Subject: Welding manipulator for small vessel shops

Hello,

We fit out welding bays for small tank and pressure-vessel shops. Their work lies on rotators, and they need something to carry a submerged arc head over it. Please design a column and boom welding manipulator. We expect to take 30 a year and can pay 14,000 euros each, without the power source.

Seams lie on top of the work, 0.55 to 1.6 m above the floor, and the boom must pass over that work. Straight seams run up to 1.6 m, at 100 to 1000 mm/min. Round seams lie up to 2.7 m from the column's centre. Changing from the lowest to the highest seam should take under a minute. The head and its gear weigh up to 60 kg, and under that weight the torch should sink no more than 0.5 mm per metre of reach. Wire is 3.2 mm, on 30 kg coils. The welder must be able to trim the torch by 180 mm, both in height and across, and tilt it 40 degrees either way for fillets with the flux still running.

The bays are narrow. The base may take 1.4 m square of floor, and nothing may rise above 3.1 m. Rotators stand on both sides, so the boom must swing through at least 270 degrees and lock at any angle. A 2.5-tonne fork lift moves the machine between bays (forks 100 x 45 mm, 1000 mm between centres). Floor bolts are therefore out, and it must stand with a factor of two against tipping.

Supply is 415 V, three phases, from a 32 A IEC 60309 socket. Our power source gives up to 800 A, and 42 V for the head. Expect flux dust everywhere. Any emergency stop must end movement, wire feed and arc together. If whatever holds the boom up fails, the boom may drop 20 mm at most.

Regards,
Purchasing, welding equipment

## Design

**Load cases from the brief**

I rate the head for 70 kg, to keep a reserve over 60. Three cases size the machine:
- Full reach: 690 N at 3.01 m from the column's centre, or 2.1 kN·m, at any slewing angle.
- Hoisting with 125% load.
- A broken chain, or a drive that lets go.

**Getting the head over the vessel**

1. *The boom runs through a carriage.* The alternative is a fixed arm with a travelling head. For round seams at 2.7 m it would always stand that far out, and wire and cables would have to trail after the head. A running boom carries head, conduit and coil as one unit and draws the torch back to 1.21 m. The price is a tail that sweeps the bay behind the column. A pressure-sensitive edge on the tail, and on a fixed bow behind the turning reel, must trip the safety relay before the boom pins anyone. Where the bow stands, and how the edge's lead gets from the moving boom to the cabinet, has to be worked out.

2. *Boom: hollow section 160 x 80 x 8 in S355, with a 21 mm high vee rail welded above and below.* The rails raise the second moment of area from about 10.7 to 20.2 million mm⁴. A bare tube on plain rollers would bend nearly twice as far and need side rollers too. At rest the head adds only 690 N x 2552 mm / 200,000 mm³ = 9 N/mm² at the front rollers, against a yield strength of 355, so stiffness governs. The stress when the fall arrest catches boom and head has still to be worked out.

3. *Carriage: a 20 mm plate, 1010 x 360, with eight vee rollers.* Four hold the boom, 920 mm apart. Four run on the column, 256 mm apart in height. The head alone puts 2.08 kN·m / 0.256 m = 8.1 kN on a column roller, so each roller has two 6206 bearings. Axles with 1.5 mm of eccentricity take up the play.

4. *Travel by rack and pinion.* A friction wheel would slip on flux dust, and a screw would hang unsupported over nearly 2 m. A 24-tooth pinion of module 3 moves the boom 226 mm a turn. At 50 Hz that gives 1370 / 300 x 226 = 1030 mm/min, and an inverter covers 50 to 1200. A slip clutch set to 72 N·m limits the thrust to 72 / 0.036 = 2000 N.

**Lifting it, and not dropping it**

5. *A roller chain over a sprocket on the column's head.* A screw with 6 mm lead would turn at 330 rev/min in flux dust. The 34-tooth sprocket has a radius of 103 mm, so a 700 N·m gearbox pulls 6.8 kN, against about 4.5 kN estimated for 125% load with friction. A ratio of 450 gives 2 m/min, or 36 s for the 1190 mm lift. A hood of 5 mm plate, held by the bolts of the sprocket's bearing, keeps falling flux off. Further down the carriage rises in the chain's line and leaves no room for a cover.

6. *A counterweight of only 74 kg, inside the column.* It keeps the chain's rear strand tight. Balancing the carriage fully looks attractive, but would defeat the fall arrest. The chain ends in an anchor that the hanging carriage, at 3400 N or more, holds up against two springs. Fitted, these press with 2 x 39 x 34 = 2650 N. If the drive lets go, the counterweight can pull at most 2 x 74 x 9.81 = 1450 N. The springs still press with 1950 N at the end of their stroke, so the anchor drops. With a full balance, 3400 N would stay on the chain and hold it up. The screws that guide the springs sit in threads in the anchor, each with a lock nut and thread adhesive: one that crept down by more than 3 mm would stop the anchor short of its 9 mm drop.

7. *The dropped anchor frees a pawl.* Three teeth enter two ratchet strips of 10 mm pitch. They bear 317 mm² x 355 N/mm² = 112 kN, against an estimated peak of 86 kN.

**Standing and turning in a narrow bay**

8. *Base: welded 160 mm H-beams, 1400 mm square, with levelling screws 660 mm from the centre.* A base of 1220 mm would bring these in to 570 mm, and the factor against tipping close to two if 70 kg hang on besides slides and head. The full 1.4 m lengthens the righting lever by 16%; the price is a load that lies further out on the forks. Two tubes on the deck, 130 x 70 inside and 1000 mm apart, take the forks.

9. *Slewing by hand on a bought ball ring, locked by three M16 screw clamps.* A motor drive would ease a movement made only between jobs, and would add to the price. A tipping dog inside the ring permits one whole turn and no more, which protects the cables.

**A live head in flux dust**

10. *Four insulators, 60 mm long, carry the head.* Two 120 mm² cables share the current: 800 / 240 = 3.3 A/mm².

11. *Two hand slides with 210 mm travel.* Iron runners slide in steel vee ways with oiled felts, moved by Tr14 x 3 screws. Hand cranks instead of motors also serve the price.

12. *A clamp ring lets the head tilt 45 degrees each way.* The hopper sits on the head, and flux falls by gravity.

13. *One safety relay takes the stop buttons on cabinet door, pendant and welding controller.* It drops the main contactor, the inverter's torque, the wire feed's enable and the source's output.

**Making thirty a year**

- Beams, column, boom and rails: stock sections, sawn and welded. The rails of a pair are milled in one set-up afterwards, so welding distortion does not reach them.
- Deck, flange, carriage plate, brackets: profile cut. Roller seats are bored after welding.
- Rollers, axles, shafts, screws: turned. The rollers' vees are induction hardened and ground.
- Chain anchor, slide bodies, runners: milled from solid or bar.
- Counterweight and hopper: cast from foam patterns, which suit this volume. Feed body and contact cap: sand cast, with draft and 2 mm of machining stock.
- Cabinet, sprocket hood: folded sheet with welded corners.

Bought: slewing ring, geared motors, bearings, chain, sprocket, rack, die springs, cable chain, switchgear, pendant, welding controller, reel, insulators, flux valve.

**Order of assembly**

1. Weld, machine and paint base, column, carriage and boom.
2. Bolt the slewing ring under the column, then to the base; fit the clamps.
3. Set the column rollers on their rails and push on the carriage with its fall arrest.
4. Lower in the counterweight; fit lift drive and chain.
5. Slide in the boom; add stops, switches and boom drive.
6. Fit cable chain and cabinet, and wire them to motors and switches before lids and door go on; then fit reel and controller.
7. Fit slides, swivel, wire feed, torch and hopper.
8. Lead in the welding cables and wire the head; test stops, limits, brake, clutch and fall arrest.

**Check against the brief**

- Price: not costed, so the 14,000 euros stay open; parts and work must be costed before release. Hand slewing, hand slides, stock sections and bought drives serve it.
- Seam height 0.55 to 1.6 m: met with the torch upright, 0.46 to 1.80 m. The torch itself reaches 1.86 m, but the raised boom clears only 1.80 m. **Missed** for low fillets on one side: at +40 degrees the torch gets down only to 915 - 457 cos 40° + 100 sin 40° = 629 mm. It must be at least 79 / cos 40° = 103 mm longer.
- Straight seams 1.6 m: met, 1.80 m. Round seams at 2.7 m: met, 3.01 m.
- Speed 100 to 1000 mm/min: met, 50 to 1200; evenness to be tested.
- Height change under a minute: met, 36 s.
- Head 60 kg: rated 70, but not shown for the insulators. Their strength must be checked against a pull of 690 N x 467 mm / (2 x 60 mm) = 2.7 kN on each upper one.
- Sinking 0.5 mm per metre: **missed**. I estimate 2.3 mm at the nose, or 0.9 mm per metre, and about 4 mm if the column rollers work loose. The carriage, on its closely spaced column rollers, gives the largest share. These must stand further apart, on a taller plate. The boom must be deeper too, as its own bending under 690 N takes 1.2 of the 0.5 x 3.01 = 1.5 mm allowed at the torch, and the raised column's bending the other 0.3; how far apart and how much deeper has to be worked out.
- Wire 3.2 mm on 30 kg coils: met, the feed rolls are grooved for 3.2 mm and the reel takes 30 kg.
- Trim 180 mm: met, 210 both ways.
- Tilt 40 degrees with flux: the tilt is met at 45. Flux is **missed on one side**, as it runs only from -45 to +25 degrees. Beyond that the hopper is too low, and the fillet must be welded from the other side. The hopper must move to the cross slide, which doesn't tilt, and stand higher. The torch's flux inlet, which would slope only 20 degrees at +40, must be steeper; the flux's fall into the torch has to be worked out for both sides.
- Base 1.4 m: met, 1.40 m. Height 3.1 m: met, 2.73 m over the hopper with everything raised, which leaves 0.37 m for a higher hopper.
- Swing 270 degrees: met, 360, lockable anywhere.
- Fork lift: the tubes fit the forks; about 1500 kg, and more with the deeper boom, still to be checked against the truck's load chart at a load centre of about 700 mm.
- Tipping factor two: to be worked out again with the deeper boom, then tested. I estimate well over two with slides and head included in the 70 kg, and about 2 x 1.16 = 2.3 if 70 kg are hung on besides them.
- Supply: met, 3.5 A of the socket's 32. The head's 42 V: met, feed motor and controller are made for it. Welding current of 800 A: heating to be tested.
- Emergency stop: to be tested on each machine.
- Drop of 20 mm: estimated at 13 mm; to be tested.
- Flux dust: **missed** at rollers and chain. The rollers have no covers, so the rails need wiping daily. They must get covers, with wipers at the rails, which also keep fingers out; these have to be worked out together with the new roller spacing and boom. The conduit's stays leave room for them: on 22 mm spacers they pass the boom rollers with 15 mm to spare, where 12 mm spacers would leave 5 mm. The sprocket has its hood, but below it the chain runs open and must get brushes that clean it as it runs in. Which bristles last in oil and flux has to be tried; the chain's wear is to be tested.

The model doesn't show tail edge, roller covers, chain brushes, the moved hopper with its steeper inlet, the wider roller spacing, the deeper boom and the longer torch yet. Tail edge and roller covers hold up its release for safety's sake, the other five because the brief asks for what they mend.

design.py (build123d, millimetres) builds the pieces and their assembly, and ends with product, the parts list, where each made piece names the folder of its shop programs. Part 1 of 9:

FILE: design.py
"""Column and boom welding manipulator, 1.8 x 1.8 m, with a submerged arc head. The boom runs along x, head to +x."""
import functools
import math

from build123d import *


# Standard parts
HEX = {4: (7, 2.8, 3.2), 5: (8, 3.5, 4.7), 6: (10, 4, 5.2), 8: (13, 5.3, 6.8), 10: (16, 6.4, 8.4), 12: (18, 7.5, 10.8), 16: (24, 10, 14.8), 20: (30, 12.5, 18)}  # across flats, head, nut
SOCKET = {4: (7, 3), 5: (8.5, 4), 6: (10, 5), 8: (13, 6), 10: (16, 8), 12: (18, 10)}  # head, key
CLEAR = {4: 4.5, 5: 5.5, 6: 6.6, 8: 9, 10: 11, 12: 13.5, 16: 17.5}
PITCH = {4: 0.7, 5: 0.8, 6: 1, 8: 1.25, 10: 1.5, 12: 1.75, 16: 2, 18: 2.5, 20: 2.5}
KEYS = {14: (5, 5, 3), 19: (6, 6, 3.5), 25: (8, 7, 4), 40: (12, 8, 5), 42: (12, 8, 5)}  # DIN 6885: width, height, depth in the shaft
BEARINGS, BEARING_CORNERS = {6206: (30, 62, 16), 608: (8, 22, 7)}, {6206: 1, 608: 0.3}
WASHERS = {4: (4.3, 9, 0.8), 6: (6.4, 12, 1.6), 8: (8.4, 16, 1.6), 10: (10.5, 20, 2), 12: (13, 24, 2.5), 16: (17, 30, 3)}  # ISO 7089
THICK_WASHER, WELD_NUT_H = (13, 28, 5), 13
SHAFT_PLAY, PRESS = 0.02, 0.02  # on the diameter
HEAD_SUNK = 0.5  # of a countersunk screw, under a face that slides
DRAFT, CAST_STOCK, CAST_FILLET = 2, 2, 3  # of sand castings

# Base
BASE = 1400
PAD, PAD_T = 130, 12
BEAM, BEAM_WEB, BEAM_FLANGE = 160, 8, 13
COPE = 16
BEAM_AT = (BASE - BEAM) / 2
BEARER_X, TRIMMER_Y = 240, 355  # the rectangle of beams under the slewing ring
WEB_WINDOW = (240, 90, 30)  # through the rear beam and the trimmers: arm and torque wrench reach the ring's inner bolts and the earth brush
DECK, DECK_T = 1376, 10
DECK_Z = PAD_T + BEAM + DECK_T
FORK_W, FORK_H, FORK_WALL, FORK_L, FORK_X = 140, 80, 5, 790, 500
LEVEL_AT, LEVEL_L = 660, 80
CORNERS = [(-1, -1), (1, -1), (1, 1), (-1, 1)]

# Turntable: flanged four-point ball slewing ring, race 544
SEAT_T = 5
RING_Z = DECK_Z + SEAT_T
RING_OD, RING_RACE, RING_ID, RING_H, RING_FLANGE = 648, 544, 434, 56, 12
RING_OUTER_BOLTS, RING_INNER_BOLTS = (620, 10, -90), (462, 14, 90)  # circle, count, first angle
RING_HOLE, DRAIN_D, SOCKET_HOLE_D = 18, 120, 70
RING_NUT_Z, RING_BALL_Z, RING_WALL, NIPPLE_ANGLES = PAD_T + BEAM - BEAM_FLANGE, 28, 20, (36, 108)
EARTH_BRUSH, BASE_STUD = (0, 140), (-300, PAD_T + BEAM / 2)
FLANGE_D, FLANGE_T = 630, 22
FLANGE_Z = RING_Z + RING_H
DOG_PIVOT_R, DOG_SEAT_T, DOG_NOSE, DOG_HUB, STRIKER_R, STRIKER_D, STRIKER_L = 100, 20, 30, 45, 190, 35, 42  # slewing stop inside the ring
DOG_SWING = math.degrees(math.asin((DOG_NOSE + STRIKER_D) / 2 / (STRIKER_R - DOG_PIVOT_R)))
DOG_STOP_W, DOG_STOP_ALONG = 35, (32, 72)  # from the dog's pivot
CLAMP_ANGLES = (-42, 78, 198)
CLAMP_SCREW_R, CLAMP_HEEL_R, JAW_T = 352, 420, 15
JAW_PIN_Y = (-14, 14)  # two dowels take the slewing torque
CLAMP_THREAD = (-50, -10)
TOMMY_L, TOMMY_END, TOMMY_Z, TOMMY_SHIFT = 120, 9, 17, (25, 25, -25)

# Column: hollow section 300 x 200
COLUMN_W, COLUMN_D, COLUMN_R = 300, 200, 20
COLUMN_WALL = 12
COLUMN_Z, COLUMN_TOP = FLANGE_Z + FLANGE_T, 2270
RAIL_W, RAIL_H, RAIL_END = 50, 21, 18  # 90 degree vee track, the same on column and boom
TOP_W, TOP_T = 380, 15
CAP_Y, HEAD_PLATE_Y = (-130, 172), (-152, 200)
HEAD_BOLTS = [(x, y) for x in (-175, 175) for y in (-95, 46, 155)]
DRIVE_Z = COLUMN_TOP + 2 * TOP_T
LUG_H, LUG_T, LUG_EYE, FRONT_LUG_L, REAR_LUG_L, FRONT_LUG_X = 92, 20, 48, 262, 195, 120
LIFT = (-350, 840)  # 1800 under the boom at the top
REACH = (-1100, 700)
OVERRUN = 12  # from the limit switch at the end of a travel to its hard stop
LIFT_ENDS, REACH_ENDS = ((low - OVERRUN, high + OVERRUN) for low, high in (LIFT, REACH))

# Boom: hollow section 160 x 80
BOOM_L, BOOM_H, BOOM_W, BOOM_R = 3000, 160, 80, 12
BOOM_WALL = 8
BOOM_TAIL, BOOM_Y, BOOM_Z = -1190, -215, 1062
BOOM_NOSE, BOOM_FRONT, BOOM_BACK = BOOM_TAIL + BOOM_L, BOOM_Y - BOOM_W / 2, BOOM_Y + BOOM_W / 2
LOWER_RAIL_START = 150
RAIL_LAND, RAIL_LAND_L = 4, 230  # the flat on which the roller's rims run, from before the vee ends to the tail
NOSE_T, MOUNT_T, MOUNT_W, MOUNT_Z = 20, 15, 150, (990, 1320)
MOUNT_BOLTS = [(y, z) for y in (-24, 24) for z in (-46, 54)]
WELD_CABLE_EXIT, EXIT_D, TAIL_MOUTH_Z = (1770, 1025), 54, -15
CLEAT_X, CLEAT_Z, CLEAT_L, CLEAT_H, CLEAT_BORE, CLEAT_CAP = 31, -41.5, 30, 56, 35.5, 26  # grips the welding cables inside the tail
CLEAT_SCREWS = [(0, -22.5), (0, 22.5)]
MODULE, PINION_TEETH, RACK_TEETH, RACK_W, RACK_H = 3, 24, 200, 25, 30
RACK_PITCH = math.pi * MODULE
RACK_L = RACK_TEETH * RACK_PITCH
RACK_HOLES = [(RACK_L * (k + 0.5) / 10, 16) for k in range(10)]

# Carriage
PLATE_W, PLATE_H, PLATE_T, PLATE_R = 1010, 360, 20, 40
PLATE_BACK = -120
PLATE_FRONT = PLATE_BACK - PLATE_T
ROLLER_D, ROLLER_W, ROLLER_OFF = 88, 60, 48  # ROLLER_OFF: axis from the tube's face
BOOM_ROLLER_X, COLUMN_ROLLER_X, ROLLER_Z = 460, COLUMN_W / 2 + ROLLER_OFF, BOOM_H / 2 + ROLLER_OFF
SPIGOT, ECCENTRIC, COLLAR_T, COLLAR_FLATS, RETAINER_T = 40, 1.5, 20, 41, 5  # COLLAR_T: room for a full spanner
COLLAR_AT = ROLLER_W / 2 + COLLAR_T
BOOM_BOSS_D, BOOM_BOSS_L = 70, PLATE_FRONT - BOOM_Y - COLLAR_AT
CHEEK_X, CHEEK_T, CHEEK_H, TAIL_CHEEK_W, PAWL_CHEEK_W = 168, -PLATE_BACK - COLLAR_AT, 316, 80, 100  # solid bars that carry the column rollers
RIB_L, RIB_T, UPPER_RIB_Z, LOWER_RIB_Z = 520, 30, (-14, 86), (-94, -69)  # behind the boom; rack and cam pass between them
BOOM_BOSSES = [(i * BOOM_ROLLER_X + ECCENTRIC, k * ROLLER_Z) for i, k in CORNERS]
COLUMN_SEATS = [(i * COLUMN_ROLLER_X, k * ROLLER_Z + ECCENTRIC) for i, k in CORNERS]
FOOT_X, FOOT_PLATE_T, FOOT_BOLT_X = 220, 20, (-58, 58)
FOOT_T, FOOT_H, FOOT_LUG_SCREWS, FOOT_REST_Y = 12, 180, [(22, -22), (68, -22)], (-32, 10)

# Fall arrest, behind the carriage plate. Heights are from the boom's middle.
ARREST_T, ARREST_PLAY, ANCHOR_DROP = 12, 0.25, 9
ANCHOR_PINS, PAWL_PIVOT, PAWL_ARM, PAWL_SWING = [(0, 5), (0, 65)], (142, -80), 127, 3.3
PAWL_TIP, PAWL_EYE = (18.6, 128.7), 20.6  # the lowest tip as engaged; the eye is loose, so that the cheek takes the load before the pin
PAWL_TEETH, TOOTH_L, TOOTH_DEEP, TOOTH_H, TOOTH_SLOPE, TOOTH_LAND = 3, 53, 32, 41, 9, 0.3
PAWL_NOTCH, NOTCH_R = (212, -8), 10  # back and floor
PAWL_SPRING_X, PAWL_SPRING_Z, PAWL_SPRING_L = -85, 9, 40
RATCHET_Y, RATCHET_Z, RATCHET_PITCH, RATCHET_TEETH, RATCHET_FLANK = -68, 730, 10, 128, 60
ANCHOR_SPRINGS, ANCHOR_SPRING_Z = [(s * 37, ARREST_PLAY + ARREST_T / 2) for s in (-1, 1)], (20, 138)  # 152 long when free: together 2650 N as fitted, 1950 N with the anchor down
ANCHOR_ARM_H, ANCHOR_SEAT_H, ANCHOR_SCREW_Z, ANCHOR_SCREW_L = 18, 20, 170, 180
ANCHOR_ARM_Z = ANCHOR_SPRING_Z[0] - ANCHOR_ARM_H
ANCHOR_SWELL_W, ANCHOR_SWELL_Z = 50, (48, 92)  # round the upper slot, where the chain's offset pull bends the anchor
SLACK_BODY, SLACK_PLUNGER, SLACK_GAP, SLACK_SEAT = (30, 16, 50), 10, 4, 11  # wide, thick, high
SLACK_SWITCH = (-68, ANCHOR_ARM_Z - SLACK_GAP - SLACK_PLUNGER)  # the top of its body
SLACK_HOLES = [(-10, -10), (10, -10)]

# Limits and stops
SWITCH_HOLES, SWITCH_AXIS, SWITCH_REACH, SWITCH_DEEP, SWITCH_GAP = [(-10, 0), (10, 0)], 12.5, 31, 30, 12  # EN 50047
BRACKET_T = 6
LIFT_SWITCH_X, LIFT_SWITCH_Y, LIFT_SWITCH_Z = COLUMN_W / 2 + SWITCH_GAP + SWITCH_REACH, 57, (1042, 1088)
BOOM_SWITCH_X, BOOM_SWITCH_Y, BOOM_SWITCH_Z = (570, 530), BOOM_BACK + SWITCH_GAP + SWITCH_REACH, 1053
SWITCH_TRACK = BRACKET_T / 2 + SWITCH_AXIS
SWITCH_STROKE, SWITCH_SHIFT = 5, 3  # pressed in by the cam, of 7; each way in its slots
CAM_H, CAM_LEAD, CAM_HOLES, CAM_SEAT = SWITCH_GAP + SWITCH_STROKE, 20, (45, 65), 9
LIFT_CAMS = [(LIFT_SWITCH_Y + s * SWITCH_TRACK, z + end - s * CAM_LEAD, s) for s, z, end in zip((-1, 1), LIFT_SWITCH_Z, LIFT)]  # y, z, way
BOOM_CAMS = [(x - end - s * CAM_LEAD, BOOM_SWITCH_Z + s * SWITCH_TRACK, s) for s, x, end in zip((1, -1), BOOM_SWITCH_X, REACH)]  # x, z, way
STOP_L, STOP_W, STOP_H, STOP_HOLES, STOP_SEAT = 60, 20, 28, (-15, 15), 17
LIFT_STOP_Y, BOOM_STOP_Z = -65, 1120
LIFT_STOP_Z = [BOOM_Z + ECCENTRIC + end + s * (CHEEK_H + STOP_L) / 2 for s, end in zip((-1, 1), LIFT_ENDS)]
BOOM_STOP_X = [s * (RIB_L + STOP_L) / 2 - end for s, end in zip((1, -1), REACH_ENDS)]

# Worm gearboxes by centre distance: axis height, case height, length, width, foot, foot holes, hollow shaft, side face, input flange
WORM = {110: dict(axis=127.5, high=295, long=252, wide=144, foot=14, holes=(170, 115, 14), hub=155, bore=42, spigot=130, circle=165, tap=10, face=160, flange=170),
        63: dict(axis=72, high=174, long=144, wide=103, foot=8, holes=(100, 85, 8.5), hub=112, bore=25, spigot=80, circle=95, tap=8, face=95, flange=120)}
# IEC foot and face motors by frame: shaft, flange, spigot, bolt circle, feet (across, along, from the shoulder, hole), body
IEC = {80: dict(shaft=(19, 40), flange=120, spigot=80, circle=100, tap=6, feet=(125, 100, 50, 10), body=156, finned=168),
       71: dict(shaft=(14, 30), flange=105, spigot=70, circle=85, tap=6, feet=(112, 90, 45, 7), body=132, finned=160)}
MOTOR_FOOT_T, STAGE_FLANGE_T, SEAL_SUNK, ROTOR_Z, RATING_PLATE = 9, 10, 5, (50, 135), (30, (75, 150))
SEAL_SEAT = (90, 7)  # across and deep
TERMINAL_BOX = {80: (96, 72, (79, 106), "X"), 71: (74, 87, (67, 98), "Z")}  # size, place along the motor, floor and rim, axis of its gland
GLAND_L, MOTOR_CABLE_D, ENTRY_DROP, BOX_WALL, BLOCK_T = 23, 8, 14, 3, 15

# Lift drive
CHAIN_PITCH, CHAIN_ROLLER, CHAIN_PIN, CHAIN_PLATE, SPROCKET_TEETH = 19.05, 12.07, 5.72, 16.1, 34  # ISO 606 12B-1
SPROCKET_R = CHAIN_PITCH / 2 / math.sin(math.pi / SPROCKET_TEETH)
LIFT_BOX_X, SPROCKET_Y, SPROCKET_Z = -92, -30, DRIVE_Z + WORM[110]["axis"]
FRONT_LINKS, REAR_LINKS = 61, 33
ANCHOR_AT = (SPROCKET_Y - SPROCKET_R, SPROCKET_Z - FRONT_LINKS * CHAIN_PITCH)
WEIGHT_EYE = (SPROCKET_Y + SPROCKET_R, SPROCKET_Z - REAR_LINKS * CHAIN_PITCH)
LIFT_BOX_BOLTS = [(LIFT_BOX_X + i * WORM[110]["holes"][1] / 2, SPROCKET_Y + k * WORM[110]["holes"][0] / 2) for i, k in CORNERS]
LIFT_STAGE_L, LIFT_STAGE_DROP, LIFT_STAGE_RATIO, WORM_RATIO = 132, 28, 4.5, 100
LIFT_MOTOR_Y, LIFT_MOTOR_Z = SPROCKET_Y + WORM[110]["face"] + LIFT_STAGE_L, SPROCKET_Z + 110 - LIFT_STAGE_DROP
SHELF_T, SHELF_W, SHELF_Y = 8, 150, (175, 290, 445)
SHELF_H = LIFT_MOTOR_Z - 80 - DRIVE_Z
PILLOW_X, PILLOW_H, PILLOW_BOLTS, PILLOW_FOOT, PILLOW_SCREW_X = 135, 49.2, 137, 18, -23  # UCP208
LIFT_KEY_L, SPROCKET_KEY_X, SPROCKET_KEY_L, SPROCKET_HUB_X = 100, 37, 70, 75  # the keys, and where the sprocket's hub ends
HOOD_X, HOOD_OFF, HOOD_BEND, HOOD_FOOT_Y = (-16, 30), 118.5, 30, (55, 85)  # HOOD_OFF: from the sprocket's axis to the middle of the plate
WEIGHT_W, WEIGHT_D, WEIGHT_H, WEIGHT_TOP = 250, 150, 555, 1775
WEIGHT_WINDOW = (190, (-470, -95), 30)
WEIGHT_PAD_AT, WEIGHT_PAD_Z, WEIGHT_PAD_T = (36, 85), (-50, -505), 10  # either side of the tube's seam, 3 clear of its raw bore
CLEVIS_W, CLEVIS_GAP, CLEVIS_R = 32, 16, 11
HANGER_H, HANGER_BOLTS, WEIGHT_EYE_BOLTS = 35, [(0, -10), (0, 35)], [(-75, 0), (75, 0)]
PARKING_BLOCK, PARKING_BLOCK_Z = (80, 40, 100), 335  # kept on the back of the column
PARKED = COLUMN_Z + PARKING_BLOCK[2] - (BOOM_Z - PLATE_H / 2 - FOOT_PLATE_T - FOOT_H - 6)  # the lift, with the stop foot on the block
TRANSIT_Z, TRANSIT_SLOT = -70, 20  # the transit bolt's hole under the counterweight's top; its play in the column
HATCH_Z, HATCH_W, HATCH_H, HATCH_LAP, HATCH_T = round(WEIGHT_EYE[1] - PARKED), 110, 90, 15, 2
HATCH_SCREWS = [(i * (HATCH_W + HATCH_LAP) / 2, k * HATCH_H / 2) for i, k in CORNERS]

# Boom drive
PINION_X, BOOM_BOX_Y, PINION_Z = -372, -35, 964
RACK_X, RACK_Z = PINION_X - 79 * RACK_PITCH, PINION_Z + MODULE * PINION_TEETH / 2
BOOM_STAGE_L, BOOM_STAGE_RATIO, PINION_KEY_Y, PINION_KEY_L = 91, 3, -16, 63
PINION_FACE, PINION_BACKLASH = (BOOM_BACK + 2 - BOOM_BOX_Y, BOOM_BACK + 28 - BOOM_BOX_Y), 0.2
BOOM_MOTOR_X, BOOM_MOTOR_Z = PINION_X - 63, PINION_Z + WORM[63]["face"] + BOOM_STAGE_L
ADJUSTER_T, ADJUSTER_BOLTS = 12, [(97, 6), (97, 101), (27, 101)]
STEADY_T = 10
CLUTCH_L, CLUTCH_SPRINGS, CLUTCH_NUT = 26, (80, 8), (68, 14)  # on the gearbox's hollow shaft: across and long

# Cable chain, its tray and the cabinet
DRAG_H, DRAG_W, DRAG_PITCH, DRAG_LEAN = 55, 75, 66, 8
TRAY_X, TRAY_Z, TRAY_T, TRAY_DEEP = -255, (1360, 1965), 6, 86
DRAG_X, DRAG_Y, DRAG_Z, DRAG_END = TRAY_X - DRAG_H / 2, 140, 1400, (-495, 960)
DRAG_FREE_Z, DRAG_RISE, DRAG_R = 1665, 257, 157  # where it leaves the tray, how far on its bend begins
DRAG_SCREWS = [(-15, 30), (15, 30)]
DRAG_SIDE, DRAG_FLOOR, DRAG_PIN, CARRIER_FACE = 8, 5, 12, DRAG_END[0] + DRAG_H / 2
COMB_X, COMB_Z, COMB_PITCH, COMB_TIE_Z = 6, (-48, -24, -12), 16, -41  # the end link's strain relief
SIDE_GUIDE_X, SIDE_GUIDE_H, SIDE_GUIDE_T, SIDE_GUIDE_BOLTS = (-40, 65), 48, 3, [(48, 12), (48, 32)]  # from the tray's lower corner
CARRIER_X, CARRIER_Z, CARRIER_H, CARRIER_BOLT_Z = -(PLATE_W + BRACKET_T) / 2, 970, 140, (-25, 45)
JUNCTION_AT, JUNCTION_SCREWS = (CARRIER_X - BRACKET_T / 2, 5, 992), [(38, -60), (38, 30)]
CHAIN_CABLE_D, BONDED_CABLE_D = 9.5, 14  # alone, and with the earth wire tied to it
JUNCTION_TIERS, JUNCTION_H, JUNCTION_ROW_Z, JUNCTION_WAYS = (-20, -56), 150, 30, 16  # two-tier terminals
JUNCTION_GLANDS = {"control": (0, -34, CHAIN_CABLE_D), "power": (0, 0, CHAIN_CABLE_D),
                   "limits": (1, -34, 13.5), "motor": (1, 0, MOTOR_CABLE_D), "fan": (1, 34, 7)}  # tier, y, cable
GUSSET_Z, GUSSET_L = 1935, 145
BAR_X, BAR_Z = (-100, 390), (1421, 1638, 1855)
CABINET_W, CABINET_H, CABINET_D, DOOR_D, DOOR_GAP, SHEET = 550, 560, 177, 20, 3, 1.5
CABINET_X, CABINET_Y, CABINET_Z = 85, COLUMN_D / 2 + TRAY_T, 1660
CABINET_BOLTS = [(-250, -235), (-250, 230), (250, BAR_Z[0] - CABINET_Z), (250, BAR_Z[2] - CABINET_Z)]
PANEL_OFF, PANEL_T = 10, 3
PANEL_Y = SHEET + PANEL_OFF + PANEL_T
DOOR_Y = CABINET_D + DOOR_GAP + DOOR_D
HINGE_AT, HINGE_Z = (-CABINET_W / 2 - 7, CABINET_D + DOOR_GAP / 2), (-190, 190)
LOCK_X = 235
DIN_AT, DIN_L, DIN_H, DIN_SCREW_X = [(-31, 165), (-31, 20), (75, -140)], 330, 7.5, (-155, 155)  # EN 60715, 35 x 7.5
SHORT_DIN_AT, SHORT_DIN_L, SHORT_DIN_SCREW_X = (-142, DIN_AT[2][1]), 100, (-42, 42)
DIN_SCREWS = [(x + along, z) for x, z in DIN_AT for along in DIN_SCREW_X] + [(SHORT_DIN_AT[0] + along, SHORT_DIN_AT[1]) for along in SHORT_DIN_SCREW_X]
TERMINAL_PITCH = 6
RAIL_UNITS = {"Rail stop": (8, 44, 35, 1), "Earth terminals": (64, 48, 45, 8), "Phase monitor": (22.5, 80, 70, 3), "Load limiter": (45, 80, 95, 4), "Contactor": (45, 77, 95, 5),
              **{name: (ways * TERMINAL_PITCH, 48, 45, ways) for name, ways in (("Terminal strip", 14), ("Motor terminals", 11), ("Limit terminals", 8))},
              "Motor protector": (45, 85, 92, 3), "Safety relay": (45, 87, 100, 8), "Control relay": (22.5, 80, 70, 4), "Isolator": (45, 60, 62, 3),
              "Main breaker": (52.5, 80, 78, 3), "Control breaker": (35, 80, 78, 2), "Control supply": (55, 90, 84, 3)}  # wide, high, deep, terminals a side
RAIL_STOPS = [(0, x) for x in (-192, -34.5, -18.5, 56.5, 65.5, 122.5)] + [(2, 141.5), (2, 234.5)]  # rail, x
PANEL = {"XE": ("Earth terminals-1", 0, -155.5), "X0": ("Terminal strip-1", 0, -81), "X1": ("Motor terminals-1", 0, 19), "X2": ("Limit terminals-1", 0, 94),
         "K1": ("Contactor-1", 1, -156), "Q1": ("Motor protector-1", 1, -106), "K2": ("Contactor-2", 1, -56), "K3": ("Contactor-3", 1, -6),
         "KS": ("Safety relay-1", 1, 44), "K4": ("Control relay-1", 1, 94), "K5": ("Control relay-2", 1, 119), "KP": ("Phase monitor-1", 2, -106), "KL": ("Load limiter-1", 2, -156),
         "Q0": ("Isolator-1", 2, -56), "F1": ("Main breaker-1", 2, -6), "F2": ("Control breaker-1", 2, 44), "G1": ("Control supply-1", 2, 94), "X3": ("Terminal strip-2", 2, 188)}
DUCT_W, DUCT_H, DUCT_L, DUCT_WALL, DUCT_PITCH, DUCT_SLOT, DUCT_SCREW_X = 30, 80, 350, 1.5, 25, 14, (-140, 140)
RISER_X, DUCT_Z = -221, (100, -60, -220)
DUCTS = [(RISER_X + (DUCT_W + DUCT_L) / 2, z, 0) for z in DUCT_Z] + [(RISER_X, DUCT_Z[1], 90)]  # x, z, turn
DUCT_SCREWS = [(x + polar(along, turn)[0], z + polar(along, turn)[1]) for x, z, turn in DUCTS for along in DUCT_SCREW_X]
INVERTER_AT, INVERTER_H, INVERTER_SCREWS = (200, 105), 116, [(-46, -64), (46, 64)]
DOOR_DEVICES = {name: (x, DIN_AT[2][1]) for name, x in (("isolator", PANEL["Q0"][2]), ("lamp", 30), ("reset", 90), ("stop", 170))}  # holes of 22.3, IEC 60947-5-1
CONTACTS = (30, 40, 45)
GLANDS, GLAND_Y = [(-2, 1), (31, 1), (94, 1), (188, -1)], 49  # x, in the roof or the floor
INLET_X, INLET_Y, INLET_SCREWS = -106, 60, [(30 * i, 30 * k) for i, k in CORNERS]
INTERLOCK_X, INTERLOCK_H = -181, 15
HOLSTER_Y, HOLSTER_Z, PENDANT_X, HOLSTER_SLOT = 125, -220, 33, 24
COLUMN_STUD, CARRIER_STUD = (50, 1295), (265, -45)
WALL_STUD, DOOR_STUD, FLOOR_STUDS = (54.5, 180), (-130, 60), [(50, 70), (-235, 90)]
EARTH_SEAT, LOCK_WASHER = 1 + HEX[8][2], (8.4, 15, 0.8)
BRIDGE_D, BRIDGE_W, BRIDGE_H, BRIDGE_BEND, TIE_MOUNT_H = 5, 30, DRAG_H / 2, 8, 5
BRIDGE_MIDDLE = [(s * BRIDGE_W / 2, 0, z) for s, z in ((-1, 0), (-1, BRIDGE_H), (1, BRIDGE_H), (1, 0))]
HOOK_AT, HOOK_DROP, HOOK_L, PENDANT_HANK_R, PENDANT_TURNS = (215, 155), 60, 210, 110, 13
HOOK_MIDDLE = [(0, 0, 0), (0, 0, -HOOK_DROP), (-HOOK_L, 0, -HOOK_DROP), (-HOOK_L, 0, 30 - HOOK_DROP)]
LIMIT_LOOM_X, LIMIT_LOOM_Z = (390, 290, -215, -485), 893
LOOM_CLIPS = [*[(145 - 85 * k, LIMIT_LOOM_Z, 12) for k in range(4)], (-105, 935, 5)]  # x, z, cable: screwed, where the leads pass the column
CLIP_W, CLIP_T, CLIP_TAB = 12, 0.6, 8

# Wire reel and conduit
POST_D, POST_X, POST_Z, POST_TOP, POST_END = 33.7, -1273, 1045, 1757, -1046
POST_MIDDLE, POST_BEND, POST_WALL = [(POST_END - POST_X, 0, 0), (0, 0, 0), (0, 0, POST_TOP - POST_Z)], 75, 4
POST_PLATE_T, POST_PLATE_X = 6, -1100
POST_Y = BOOM_FRONT - POST_PLATE_T - POST_D / 2
POST_BOLTS = [(30 * i, 30 * k) for i, k in CORNERS]
REEL_Z, REEL_TURN, REEL_D, REEL_FACES, REEL_DRUM = 1370, 9, 430, (78, 192), 276
HUB_SEAT, HUB_END = 60, 186
HUB_SCREWS, HUB_SCREW_L, DOG_POINT, DOG_HOLE = [(0, -18), (0, 18)], 16, (7, 2.5), 7.3  # ISO 4028 M10, their points in the post's wall
COIL_D, COIL_BORE = 380, 284
REEL_STUDS, REEL_DRIVE_PIN = [(-62, 45), (62, -45)], (44.5, 0)
CONDUIT_D, WIRE_D = 15, 3.2
SMALL_CLAMP, LARGE_CLAMP = (42, 16, CONDUIT_D, 26, 0), (70, 24, 30, 52, 0.8)  # DIN 3015: length, height of a half, bore, screws apart, gap
CONDUIT_CLAMPS, CLAMP_SEAT = [(-515, 1098), (412, 1098)], 7
CONDUIT_END, CONDUIT_INLET_L, CONDUIT_GRIP = (-155, 15), 60, 25  # the straight end, from the middle of the first clamp; the inlet, and its socket
STAY_Z, STAY_W, STAY_T, STAY_OFF, STAY_BOLT_X = 1106, 60, 6, 22, (-19, 19)
STAYS = [(725, 58, 12), (1335, 232, 35)]  # x, clamp above the bolts, slope of the conduit
ANGLE_AT, ANGLE_BOLTS, ANGLE_CLAMP = (-913, 1062), [(-32, -20), (32, -20)], (28, -26)

# Controller on its post
ARM_X, ARM_Y, ARM_D, ARM_Z, ARM_END = 1700, BOOM_FRONT - LARGE_CLAMP[1], 30, (966, 1335), -710
ARM_MIDDLE, ARM_BEND, ARM_WALL = [(0, 0, 0), (0, 0, ARM_Z[1] - ARM_Z[0]), (0, ARM_END - ARM_Y, ARM_Z[1] - ARM_Z[0])], 60, 3
ARM_CLAMP_Z, CLAMP_W = (1017, 1112), 30
ARM_COLLAR_T, ARM_HEEL_W = 5, 60
CONTROLLER_AT, CONTROLLER_TILT, CONTROLLER_W, CONTROLLER_D, CONTROLLER_H = (ARM_X, -580, 1380), 29, 216, 143, 275
CONTROLLER_SCREWS, CRADLE_T = [(x, y) for x in (-55, 55) for y in (-115, -30)], 5
SOCKETS = {"source": (-65, 50), "laser": (0, 50), "motor": (65, 50), "work": (-65, 100), "arc": (0, 100), "encoder": (65, 100)}
SOCKET_Y, PLUG_L = (4, 16), 34
HEAD_COIL_Y, HEAD_COIL_Z = -205, (1330, 1521, 1351, 1542)  # where its turns are tied, foot and top in turn
HEAD_LEADS_D, HEAD_LEADS_TIE_Y, SOURCE_CABLE_D = 17, -375, 12
SOURCE_COIL, WORK_COIL = (-345, 105), (-520, 94)  # y, radius

# Cross slides, 210 travel
INSULATOR_L, INSULATOR_D, SLIDE_GRID = 60, 50, 60
SLIDE_L, SLIDE_W, SLIDE_T, SLIDE_BACK, SLIDE_MOUTH, SLIDE_CAP = 365, 154, 42, 10, 90, 12
RUNNER_L, RUNNER_TOP, SCREW_AXIS, SCREW_D, SCREW_LEAD = 155, 44, 27, 14, 3  # Tr14 x 3
WAY_W, WAY_T, WAY_VEE, WAY_PLAY, GIB_TAKE_UP, RUNNER_CLEAR, WAY_SCREW_L = 20, 15, 8, 0.03, 1, 1, 10  # steel vee ways; the one at -y is the gib
WAY_X, WIPER_Z, WIPER_Y, WIPER_SQUEEZE = SLIDE_BACK + WAY_W / 2, (RUNNER_L / 2 - 9, RUNNER_L / 2 - 4), 38, 0.3  # oiled felts in the runner
SCREW_THREAD, SCREW_RELIEF, SCREW_COLLAR, SCREW_JOURNAL = (105, 357), 10.3, (362, SLIDE_L + 0.5), 9.95
SCREW_CENTRE = 4  # the 60 degree centre hole in each end
SCREW_GROOVE, NUT_GROOVE, NUT_D, NUT_L, NUT_Z = 0.96, 1.06, 22, 24, RUNNER_L / 2 - 34  # ISO 2904 widths at the root
NUT_PHASE = (SCREW_THREAD[1] - SLIDE_L / 2 - NUT_Z + SCREW_LEAD / 2) % SCREW_LEAD
SLIDE_ROWS = [SLIDE_L / 2 + SLIDE_GRID * (k - 2.5) for k in range(6)]
SLIDE_SQUARE = [(i * SLIDE_GRID / 2, k * SLIDE_GRID / 2) for i, k in CORNERS]
SLIDE_CAP_SCREWS, THRUST_SCREWS = ([(SCREW_AXIS, s * y) for s in (-1, 1)] for y in (68, 20))
CRANK_CAP_T, CRANK_CAP_END, CRANK_CAP_SEAT, THRUST_GAP, THRUST_T = 18, 10, 4, 3, 10
THRUST_Z, WAY_LOCKS = SLIDE_L + CRANK_CAP_T + THRUST_GAP, [(s * 54, z) for s in (-1, 1) for z in (110, 340)]
THRUST_BEARING, THRUST_FLOOR = (10, 24, 7.5), 4  # one under the crank, one on the screw's collar
CRANK_WASHER_T, CRANK_WASHER_H, CRANK_WASHER_FREE, SCREW_BUSH_L = 0.8, 0.95, 1.35, 8  # in the crank cap
CRANK_WASHER_SEAT = SCREW_COLLAR[1] - SLIDE_L + THRUST_BEARING[2] + CRANK_WASHER_H
INNER_BEARING_SEAT = CRANK_WASHER_SEAT - 0.6
CRANK_Z, CRANK_R = THRUST_Z + THRUST_FLOOR + THRUST_BEARING[2], 58
CRANK_PIN_Z = (9, 27)  # through the screw, and through the arm
CRANK_MIDDLE = [(8, 0, 0), (-CRANK_R, 0, 0), (-CRANK_R, 0, 52)]
MOUNT_X = BOOM_NOSE + NOSE_T + MOUNT_T
SLIDE_X, HEAD_Z = MOUNT_X + INSULATOR_L, 1295
HEIGHT, CROSS = (-30, 180), (-105, 105)

# Welding head
SWIVEL_X, SWIVEL_D, SWIVEL_T, SWIVEL_RING_T, NECK_L = SLIDE_X + 2 * RUNNER_TOP, 156, 18, 13, 34
SWIVEL_BOLTS, NECK_SCREWS, TILT_PIN_R, TILT = (136, 4, 45), (70, 4, 45), 50, 45
FEED_MOTOR_X, FEED_MOTOR_L, FEED_BOX_L, FEED_W, FEED_H, FEED_BOX_TOP = SWIVEL_X + SWIVEL_T + NECK_L, 170, 147, 120, 140, 63
BRUSH_X, BRUSH_H, FEED_BOSS_D, FEED_LEADS = (18, 58), 92, 84, {"armature": (100, 16), "pulses": (6, -16)}
WIRE_X, WIRE_Y, FEED_Z, FEED_ROLL_D, FEED_RATIO, ARMATURE_Z = 2312, -115, 1281, 48, 74, 19
WIRE_OFF = (FEED_ROLL_D + WIRE_D) / 2
FEED_X = WIRE_X - WIRE_OFF
FEED_AXIS = (FEED_X - FEED_MOTOR_X, FEED_Z - HEAD_Z)
ROLL_W, ROLL_GROOVE, IDLER_D, IDLER_RECESS = 12, 1, 34, 27  # diameters at the groove's floor
ROLL_MODULE, ROLL_FLOOR = 1, 0.6  # the feed roll's teeth, and the floor of its vee
IDLER_OFF, IDLER_SEAT = (IDLER_D + WIRE_D) / 2, BEARINGS[608][1] - PRESS / 2
IDLERS = [(WIRE_OFF + IDLER_OFF, 0), (WIRE_OFF + IDLER_OFF, -57), (WIRE_OFF - IDLER_OFF, -93)]  # pressure, straightening, fixed
IDLER_Y, SHORT_SPACER, LONG_SPACER, IDLER_WASHER_T, SPARE_BOSS = BEARINGS[608][2] / 2, 3.5, 8, 5.5, (4, -75)
LEVER_PIVOTS, PIVOT_D, LEVER_Y, LEVER_FORK, LEVER_T = [(52, 36), (49, -100)], 16, (-15, 15), 14.4, 3
SETTERS = [(83, -6, 15, -51), (80, -52, -10, 51)]  # where a setting screw bears on its lever, its slope, the turn of its bar
SETTER_D, SETTER_FOOT, SETTER_BAR, SETTER_ARM, KNOB_SEAT, KNOB_BORE = 18, -4, (9, 23), 43, (40, 54), 12
BUTTON_OUT, BUTTON_T, DISC_STACK_L, LEVER_SWING = 7, 13, 19, 4  # the springs, 21 long when free, give 880 N and pinch the wire with 1190 N
BODY_Y, BODY_RING, BODY_TOP, BODY_POCKET, PINCH_X, PINCH_Z = (-39, -15), 100, 65, 6, -53, (-38, 52)
BODY_PARTING = sum(BODY_Y) / 2
GUARD_SCREWS, GUARD_T = [(-5, BODY_PARTING), (14, BODY_PARTING)], 2
JAW_Z, JAW_H, JAW_W, JAW_R, JAW_GAP, JAW_BORE, JAW_SCREW_X, LUG_PLATE_T = -157, 52, 62, 22, 1, 35, 23, 6
CAP_R, CAP_SEAT, CAP_SCREWS, SLEEVE_PROUD, SLEEVE_SLIT = 24, 16, [(-JAW_SCREW_X, 0), (JAW_SCREW_X, 0)], 3, 2
JAW_FIXINGS = [(i * JAW_SCREW_X, 17 * k) for i, k in CORNERS]
BODY_STEP_Z = JAW_Z + JAW_H / 2 + 16
LUG_BOLT = (-59, 14)
TUBE_D, TUBE_Z = 20, (890, FEED_Z + JAW_Z + JAW_H / 2 + SLEEVE_PROUD)
TUBE_NECK_D, TUBE_NECK_L, FUNNEL_BORE = 16, 60, 29  # a ring of 6.5 for the flux
LASER_X, LASER_D, LASER_TOP, LASER_PINCH_X, LASER_FORK = 150, 36, 30, 36, (118, 28)  # the fork: where it begins, how wide
LASER_ARM_X, LASER_ARM_W, LASER_ARM_Z, LASER_ARM_T = (-28, 172), 44, 1065, 17
POINTER_X, POINTER_Y, POINTER_BLOCK_T, POINTER_BAR, POINTER_SCREW_X = -146, 24, 18, 15, (-16, 16)
POINTER_Z = LASER_ARM_Z - POINTER_BLOCK_T / 2
POINTER_D, POINTER_COIL_D, POINTER_COIL_Z = 5, 9, (-44, 8)
POINTER_GRIP, POINTER_SHANK = 0.15, 20  # it springs ten turns open by this much, which bends their wire to 1300 N/mm2
POINTER_KNEE, POINTER_LEG, POINTER_SLOPE, POINTER_POINT, POINTER_TIP = -106, 105, 30, 10, 0.8
FUNNEL_D, FUNNEL_Z, BRANCH_Z, BRANCH_L = 35, (876, 990), 905, 100  # the nearest stock tube
UNION_THREAD, UNION_FLATS, UNION_Z, NOZZLE_RIM, NOZZLE_L, BUSH_T, SLEEVE_COLLAR_T = (33, 1.5), 40, (-6, 10), 3.5, 26, 10, 9  # the nearest stock hexagon
HOPPER_X, HOPPER_Z, HOPPER_W, HOPPER_CONE, HOPPER_H, HOPPER_WALL, HOPPER_MOUTH, COLLAR_H = 2500, 1278, 184, 104, 378, 6, 164, 28
HOPPER_BLEND, COLLAR_D, G1 = 10, 178, (33.25, 2.309)  # ISO 228: diameter and pitch
HOPPER_PAD, HOPPER_RIB_Y, HOPPER_BACK, HOPPER_DISC_T, HOPPER_ANGLE_T = 98, 38, 119, 5, 12
SHOE_T, SHOE_W, SHOE_GAP, SHOE_FOOT, HAT_T, HAT_W, HAT_Z = 2, 150, 3, 133, 2.5, 112, (116, 347)
HOPPER_ANGLE_X = HOPPER_X - HOPPER_BACK - HOPPER_DISC_T
HOPPER_SCREWS, HOPPER_ANGLE_SCREWS, HOPPER_FOOT_SCREWS = [(s * HOPPER_RIB_Y, z) for s in (-1, 1) for z in (155, 320)], [(0, 58), (0, 118)], [(-42, -22), (-42, 22)]
VALVE_FLAP_Z, VALVE_BEND_Z, VALVE_OUT, VALVE_SEAL_T, HOSE_D, HOSE_BEND, HOSE_PITCH = -41, -62, 32, 2, 31, 70, 9
BRANCH_LEAN, VALVE_TURN = 30, 9.2  # from the wire, and toward it: the flux falls at 35 degrees or more with the head tilted from -45 to +25
HORN_X, HORN_T, HORN_BOLT_Z, HORN_SLOPE, HORN_TOP = 2181, 5, (-19, 26), 35, (-34, 319)
HORN_W, HORN_CLAMP, HORN_PAD_T = 50, (18, 28), 5
HORN_SCREWS = [(HORN_CLAMP[0], HORN_CLAMP[1] + s * SMALL_CLAMP[3] / 2) for s in (-1, 1)]
CONDUIT_END_Z, LINER_L, ARC_Z = 1366, 8, 838


# Features. A span is (from, to), or a length about the origin; a spot lies on the other two axes, in the order x, y, z.
CUT = Mode.SUBTRACT
FACING = {"+Z": Rot(0, 0, 0), "-Z": Rot(180, 0, 0), "+X": Rot(0, 90, 0), "-X": Rot(0, -90, 0), "+Y": Rot(-90, 0, 0), "-Y": Rot(90, 0, 0)}


def facing(way, x=0, y=0, z=0):
    """A place whose own z points that way."""
    return Pos(x, y, z) * FACING[way]


def ends(span):
    return tuple(sorted(span)) if isinstance(span, tuple) else (-span / 2, span / 2)


def polar(radius, angle):
    return radius * math.cos(math.radians(angle)), radius * math.sin(math.radians(angle))


def circle_of(d, count, first=0):
    return [polar(d / 2, first + 360 * k / count) for k in range(count)]


def pad(axis, sketch, span, mode=Mode.ADD):
    """Extrudes a sketch over a span of the axis."""
    low, high = ends(span)
    plane = {"X": Plane.YZ.offset(low), "Y": Plane.XZ.offset(-high), "Z": Plane.XY.offset(low)}[axis]
    extrude(plane * sketch, amount=high - low, dir=plane.z_dir, mode=mode)


def block(x, y, z, mode=Mode.ADD):
    spans = [ends(span) for span in (x, y, z)]
    with Locations(tuple((low + high) / 2 for low, high in spans)):
        Box(*(high - low for low, high in spans), mode=mode)


def rod(axis, d, span, *spots, mode=Mode.ADD):
    low, high = ends(span)
    with Locations(*[facing("+" + axis, *point(axis, (low + high) / 2, spot)) for spot in spots or [(0, 0)]]):
        Cylinder(d / 2, high - low, mode=mode)


def point(axis, along, spot):
    k = "XYZ".index(axis)
    return [*spot[:k], along, *spot[k:]]


def hole(axis, d, span, *spots):
    rod(axis, d, span, *spots, mode=CUT)


def countersink(way, d, face, *spots, sunk=0):
    """The seat of an ISO 10642 head in the face that looks that way."""
    with Locations(*[facing(way, *point(way[1], face, spot)) for spot in spots]):
        Cone(d / 2, 1.12 * d + sunk, 0.62 * d + sunk, align=(Align.CENTER, Align.CENTER, Align.MAX), mode=CUT)


def rounded(*corners):
    """An outline of corners (u, v), or (u, v, radius) where they are round."""
    with BuildSketch() as outline:
        Polygon(*[corner[:2] for corner in corners], align=None)
        for u, v, r in (corner for corner in corners if len(corner) == 3):
            fillet(outline.vertices().sort_by_distance((u, v, 0))[0], r)
    return outline.sketch


def slab(axis, u, v, r, span, mode=Mode.ADD):
    """A rectangle with round corners, extruded."""
    (u0, u1), (v0, v1) = ends(u), ends(v)
    with BuildSketch() as outline:
        with Locations(((u0 + u1) / 2, (v0 + v1) / 2)):
            RectangleRounded(u1 - u0, v1 - v0, r)
    pad(axis, outline.sketch, span, mode)


def prism(axis, corners, span, r=0, mode=Mode.ADD):
    with BuildSketch() as outline:
        Polygon(*corners, align=None)
        if r:
            fillet(outline.vertices(), r)
    pad(axis, outline.sketch, span, mode)


def slots(axis, width, span, *pairs, mode=CUT):
    with BuildSketch() as outline:
        for a, b in pairs:
            with Locations(((a[0] + b[0]) / 2, (a[1] + b[1]) / 2)):
                SlotCenterToCenter(math.dist(a, b), width, rotation=math.degrees(math.atan2(b[1] - a[1], b[0] - a[0])))
    pad(axis, outline.sketch, span, mode)


def turned(axis, profile, mode=Mode.ADD):
    """Revolves a profile of (radius, place along the axis)."""
    plane, about = {"X": (Plane.YX, Axis.X), "Y": (Plane.XY, Axis.Y), "Z": (Plane.XZ, Axis.Z)}[axis]
    with BuildSketch(plane) as half:
        Polygon(*profile, align=None)
    revolve(half.sketch, about, mode=mode)


def folded(axis, middle, t, span, r=None):
    """Sheet of thickness t, bent along a middle line with inside radius r."""
    with BuildLine() as line:
        FilletPolyline(*middle, radius=(r or 1.5 * t) + t / 2)
    sides = [[Edge.make_line(*offsets[::2]) if edge.geom_type == GeomType.LINE else Edge.make_three_point_arc(*offsets)
              for edge in line.wire().order_edges() for offsets in [[edge @ u + (edge % u).cross(Vector(0, 0, side * t / 2)) for u in (0, 0.5, 1)]]] for side in (1, -1)]
    tips = [Edge.make_line(sides[0][k] @ u, sides[1][k] @ u) for k, u in ((0, 0), (-1, 1))]
    pad(axis, Face(Wire([*sides[0], *sides[1], *tips])), span)


def bent(middle, radius, d, bore=0, mode=Mode.ADD):
    """Rod or tube, bent along a middle line."""
    with BuildLine() as line:
        FilletPolyline(*middle, radius=radius)
    with BuildSketch(Plane(middle[0], z_dir=Vector(middle[1]) - Vector(middle[0]))) as section:
        Circle(d / 2)
        if bore:
            Circle(bore / 2, mode=CUT)
    sweep(section.sketch, line.wire(), mode=mode)


def hexagon(flats, span, mode=Mode.ADD, turn=30):
    prism("Z", circle_of(flats / math.cos(math.pi / 6), 6, turn), span, mode=mode)


def keyseat(axis, d, length, at=0):
    """The seat of a DIN 6885 key on top of a level shaft."""
    width, _, depth = KEYS[d]
    slots("Z", width, (d / 2 - depth, d), [point(axis, at + s * (length - width) / 2, (0,)) for s in (-1, 1)])


def keyed_bore(axis, d, span):
    width, height, depth = KEYS[d]
    hole(axis, d, span)
    block(*point(axis, span, (width, (0, d / 2 + height - depth + 0.3))), CUT)

# Standard parts
@functools.cache
def make_bolt(d, length):
    flats, head, _ = HEX[d]
    with BuildPart() as bolt:
        turned("Z", [(0, 0), (0.6 * flats, 0), (0.6 * flats, head - 0.07 * flats), (0.48 * flats, head), (0, head)])
        hexagon(flats, (0, head), Mode.INTERSECT)
        rod("Z", d, (-length, 0))
    return bolt.part


@functools.cache
def make_cap_screw(d, length):
    head, key = SOCKET[d]
    with BuildPart() as screw:
        turned("Z", [(0, -length), (d / 2, -length), (d / 2, 0), (head / 2, 0), (head / 2, 0.9 * d), (head / 2 - 0.1 * d, d), (0, d)])
        hexagon(key, (0.45 * d, d), CUT)
    return screw.part


@functools.cache
def make_sunk_screw(d, length):
    with BuildPart() as screw:
        turned("Z", [(0, -length), (d / 2, -length), (d / 2, -0.62 * d), (1.12 * d, 0), (0, 0)])
        hexagon(0.8 * SOCKET[d][1], (-0.4 * d, 0), CUT)
    return screw.part


@functools.cache
def make_set_screw(d, length):
    with BuildPart() as screw:
        rod("Z", d, (-length, 0))
        hexagon(d / 2, (-d / 2, 0), CUT)
    return screw.part


@functools.cache
def make_nut(d):
    flats, _, high = HEX[d]
    with BuildPart() as nut:
        turned("Z", [(d / 2, 0), (0.48 * flats, 0), (0.6 * flats, 0.07 * flats), (0.6 * flats, high - 0.07 * flats), (0.48 * flats, high), (d / 2, high)])
        hexagon(flats, (0, high), Mode.INTERSECT)
    return nut.part


@functools.cache
def make_lock_nut():
    high = HEX[5][2]
    with BuildPart() as nut:
        add(make_nut(5))
        turned("Z", [(2.5, high), (3.75, high), (3.2, high + 1.5), (2.5, high + 1.5)])
    return nut.part


@functools.cache
def make_dome_nut():
    with BuildPart() as nut:
        rod("Z", 12.3, (0, 16))
        fillet(nut.edges().sort_by(Axis.Z)[-1], 6)
        hexagon(13, (0, 6.4))
        hole("Z", 8, (0, 9.6))
    return nut.part


@functools.cache
def make_wing_nut():
    with BuildPart() as nut:
        turned("Z", [(0, 0), (10, 0), (8, 13), (0, 13)])
        for s in (-1, 1):
            prism("Y", [(s * 6, 2), (s * 25, 13), (s * 25, 25), (s * 14, 25), (s * 6, 12)], 4, r=2)
        hole("Z", 10, (0, 13))
    return nut.part


@functools.cache
def make_ring(bore, d, high):
    """Washers, spacers and, with no bore, pins."""
    with BuildPart() as ring:
        rod("Z", d, (0, high))
        if bore:
            hole("Z", bore, (0, high))
    return ring.part


def make_washer(d):
    return make_ring(*WASHERS[d])


@functools.cache
def make_weld_nut():
    with BuildPart() as nut:
        hexagon(HEX[16][0], (0, WELD_NUT_H))
        hole("Z", 16, (0, WELD_NUT_H))
    return nut.part


def make_weld_stud():
    with BuildPart() as stud:
        turned("Z", [(0, 0), (4.5, 0), (4.5, 1), (4, 1), (4, 24.25), (3.25, 25), (0, 25)])
    return stud.part


def make_grease_nipple():
    with BuildPart() as nipple:
        turned("Z", [(0, -5.5), (4, -5.5), (4, 0), (3, 3), (2.45, 4.4), (2.45, 5.8), (3.25, 6.8), (3.25, 7.9), (1.6, 10.5), (0, 10.5)])
        hexagon(9, (0, 3))
        hole("Z", 2.5, (-5.5, 3))
    return nipple.part


@functools.cache
def make_bearing_ring(number, outer):
    bore, d, wide = BEARINGS[number]
    race = bore + 0.32 * (d - bore)
    with BuildPart() as ring:
        rod("Z", d if outer else race, (0, wide))
        if outer:
            chamfer(ring.edges().filter_by(GeomType.CIRCLE), BEARING_CORNERS[number])
        hole("Z", race + 0.1 if outer else bore, (0, wide))
    return ring.part


def make_key(d, length):
    width, height, depth = KEYS[d]
    with BuildPart() as key:
        slots("Z", width, (d / 2 - depth, d / 2 - depth + height), [(s * (length - width) / 2, 0) for s in (-1, 1)], mode=Mode.ADD)
    return key.part


# Base and turntable
def beam_section():
    with BuildSketch() as section:
        with Locations((0, BEAM / 2)):
            Rectangle(BEAM, BEAM)
            with Locations(*[(s * (BEAM + BEAM_WEB) / 2, 0) for s in (-1, 1)]):
                Rectangle(BEAM, BEAM - 2 * BEAM_FLANGE, mode=CUT)
    return section.sketch


def make_main_beam():
    with BuildPart() as beam:
        pad("X", beam_section(), BASE)
        hole("Z", 20, (0, BEAM_FLANGE), *[(s * LEVEL_AT, BEAM_AT - LEVEL_AT) for s in (-1, 1)])
    return beam.part


def web_window():
    wide, high, r = WEB_WINDOW
    return [(i * wide / 2, (BEAM + k * high) / 2, r) for i, k in CORNERS]


def with_window(plain):
    with BuildPart() as beam:
        add(plain)
        pad("Y", rounded(*web_window()), BEAM_WEB, CUT)
    return beam.part


def make_rear_beam():
    return with_window(make_main_beam())


def cope(span):
    """What is cut off at the four corners of a beam, to reach the webs of two others that lie span apart."""
    shoulder, low = (span - BEAM) / 2, BEAM / 2 - COPE
    return [[(i * x, BEAM / 2 + k * z) for x, z in ((shoulder, BEAM), (shoulder, low), (span / 2, low), (span / 2, BEAM))] for i, k in CORNERS]


def coped_beam(span, ring_bolts=()):
    with BuildPart() as beam:
        pad("X", beam_section(), span - BEAM_WEB)
        for corner in cope(span):
            prism("Y", corner, BEAM, mode=CUT)
        for spot in ring_bolts:
            hole("Z", CLEAR[16], (BEAM - BEAM_FLANGE, BEAM), spot)
    return beam.part


def make_cross_beam():
    return coped_beam(2 * BEAM_AT)


def make_bearer_beam():
    return coped_beam(2 * BEAM_AT, [(y, BEARER_X - x) for x, y in circle_of(*RING_OUTER_BOLTS) if x > BEAM / 2])


def make_trimmer_beam():
    return with_window(coped_beam(2 * BEARER_X, [(0, TRIMMER_Y - RING_OUTER_BOLTS[0] / 2)]))


def make_foot_pad():
    off = LEVEL_AT - (BASE - PAD) / 2
    with BuildPart() as foot:
        slab("Z", PAD, PAD, 3, (0, PAD_T))
        hole("Z", 20, (0, PAD_T), (off, off))
    return foot.part


def make_deck():
    with BuildPart() as deck:
        slab("Z", DECK, DECK, 3, (-DECK_T, 0))
        hole("Z", DRAIN_D, (-DECK_T, 0))
        hole("Z", SOCKET_HOLE_D, (-DECK_T, 0), (0, RING_INNER_BOLTS[0] / 2))  # slewing brings each inner ring bolt over it
        hole("Z", CLEAR[16], (-DECK_T, 0), *circle_of(*RING_OUTER_BOLTS))
        hole("Z", 24, (-DECK_T, 0), EARTH_BRUSH)
    return deck.part


def make_fork_tube():
    with BuildPart() as tube:
        slab("Y", FORK_W, (0, FORK_H), 8, FORK_L)
        slab("Y", FORK_W - 2 * FORK_WALL, (FORK_WALL, FORK_H - FORK_WALL), 3, FORK_L, CUT)
    return tube.part


def make_ring_seat():
    with BuildPart() as seat:
        rod("Z", RING_OD + 4, (0, SEAT_T))
        hole("Z", RING_RACE - 4, (0, SEAT_T))
        hole("Z", CLEAR[16], (0, SEAT_T), *circle_of(*RING_OUTER_BOLTS))
    return seat.part


def ball_track(race):
    return [(race, RING_BALL_Z - 8), (race + 8, RING_BALL_Z), (race, RING_BALL_Z + 8)]


def make_slewing_outer_ring():
    race, wall, rim = RING_RACE / 2 + 0.05, RING_RACE / 2 + RING_WALL, RING_OD / 2
    with BuildPart() as ring:
        turned("Z", [(race, 0), (rim, 0), (rim, RING_FLANGE), (wall, RING_FLANGE), (wall, RING_H - 10), (race, RING_H - 10), *reversed(ball_track(race))])
        hole("Z", RING_HOLE, (0, RING_FLANGE), *circle_of(*RING_OUTER_BOLTS))
        with Locations(*[Rot(0, 0, angle) for angle in NIPPLE_ANGLES]):
            hole("X", 8, (wall - 8, wall), (0, RING_BALL_Z))
            hole("X", 4, (race, wall), (0, RING_BALL_Z))
    return ring.part


def make_slewing_inner_ring():
    race, bore, under = RING_RACE / 2 - 0.05, RING_ID / 2, RING_H - RING_FLANGE
    with BuildPart() as ring:
        turned("Z", [(race - RING_WALL, 10), (race, 10), *ball_track(race), (race, RING_H), (bore, RING_H), (bore, under), (race - RING_WALL, under)])
        hole("Z", RING_HOLE, (under, RING_H), *circle_of(*RING_INNER_BOLTS))
    return ring.part


def make_brush_holder():
    """Screwed up through the deck; the spring and the pigtail lie in its bore."""
    with BuildPart() as holder:
        hexagon(32, (-10, 0))
        rod("Z", 24, (0, DECK_T + 4))
        rod("Z", 21, (0, 62))
        hole("Z", 16.1, (0, 62))
    return holder.part


def make_earth_brush():
    """It bears on the bare, machined underside of the column flange and leads stray welding current past the slewing ring."""
    with BuildPart() as brush:
        turned("Z", [(0, -40), (8, -40), (8, -1), (7, 0), (0, 0)])
    return brush.part


def make_dog_seat():
    return make_ring(16, DOG_HUB, DOG_SEAT_T)


def make_slew_dog():
    """The striker tips it over to either side, so that the column makes one whole turn and no more."""
    with BuildSketch() as outline:
        Circle(DOG_HUB / 2)
        Rectangle(DOG_NOSE, STRIKER_R - DOG_PIVOT_R + 8, align=(Align.CENTER, Align.MAX))
        Circle(10, mode=CUT)
    with BuildPart() as dog:
        pad("Z", outline.sketch, (0, ARREST_T))
    return dog.part


def make_dog_stop():
    """It backs the dog's nose close behind the striker, so that a bump goes into the deck and spares the pivot."""
    with BuildPart() as stop:
        block(DOG_STOP_W, tuple(-along for along in DOG_STOP_ALONG), (0, DOG_SEAT_T + ARREST_T + 2))
    return stop.part


def make_slew_striker():
    return make_ring(0, STRIKER_D, STRIKER_L)
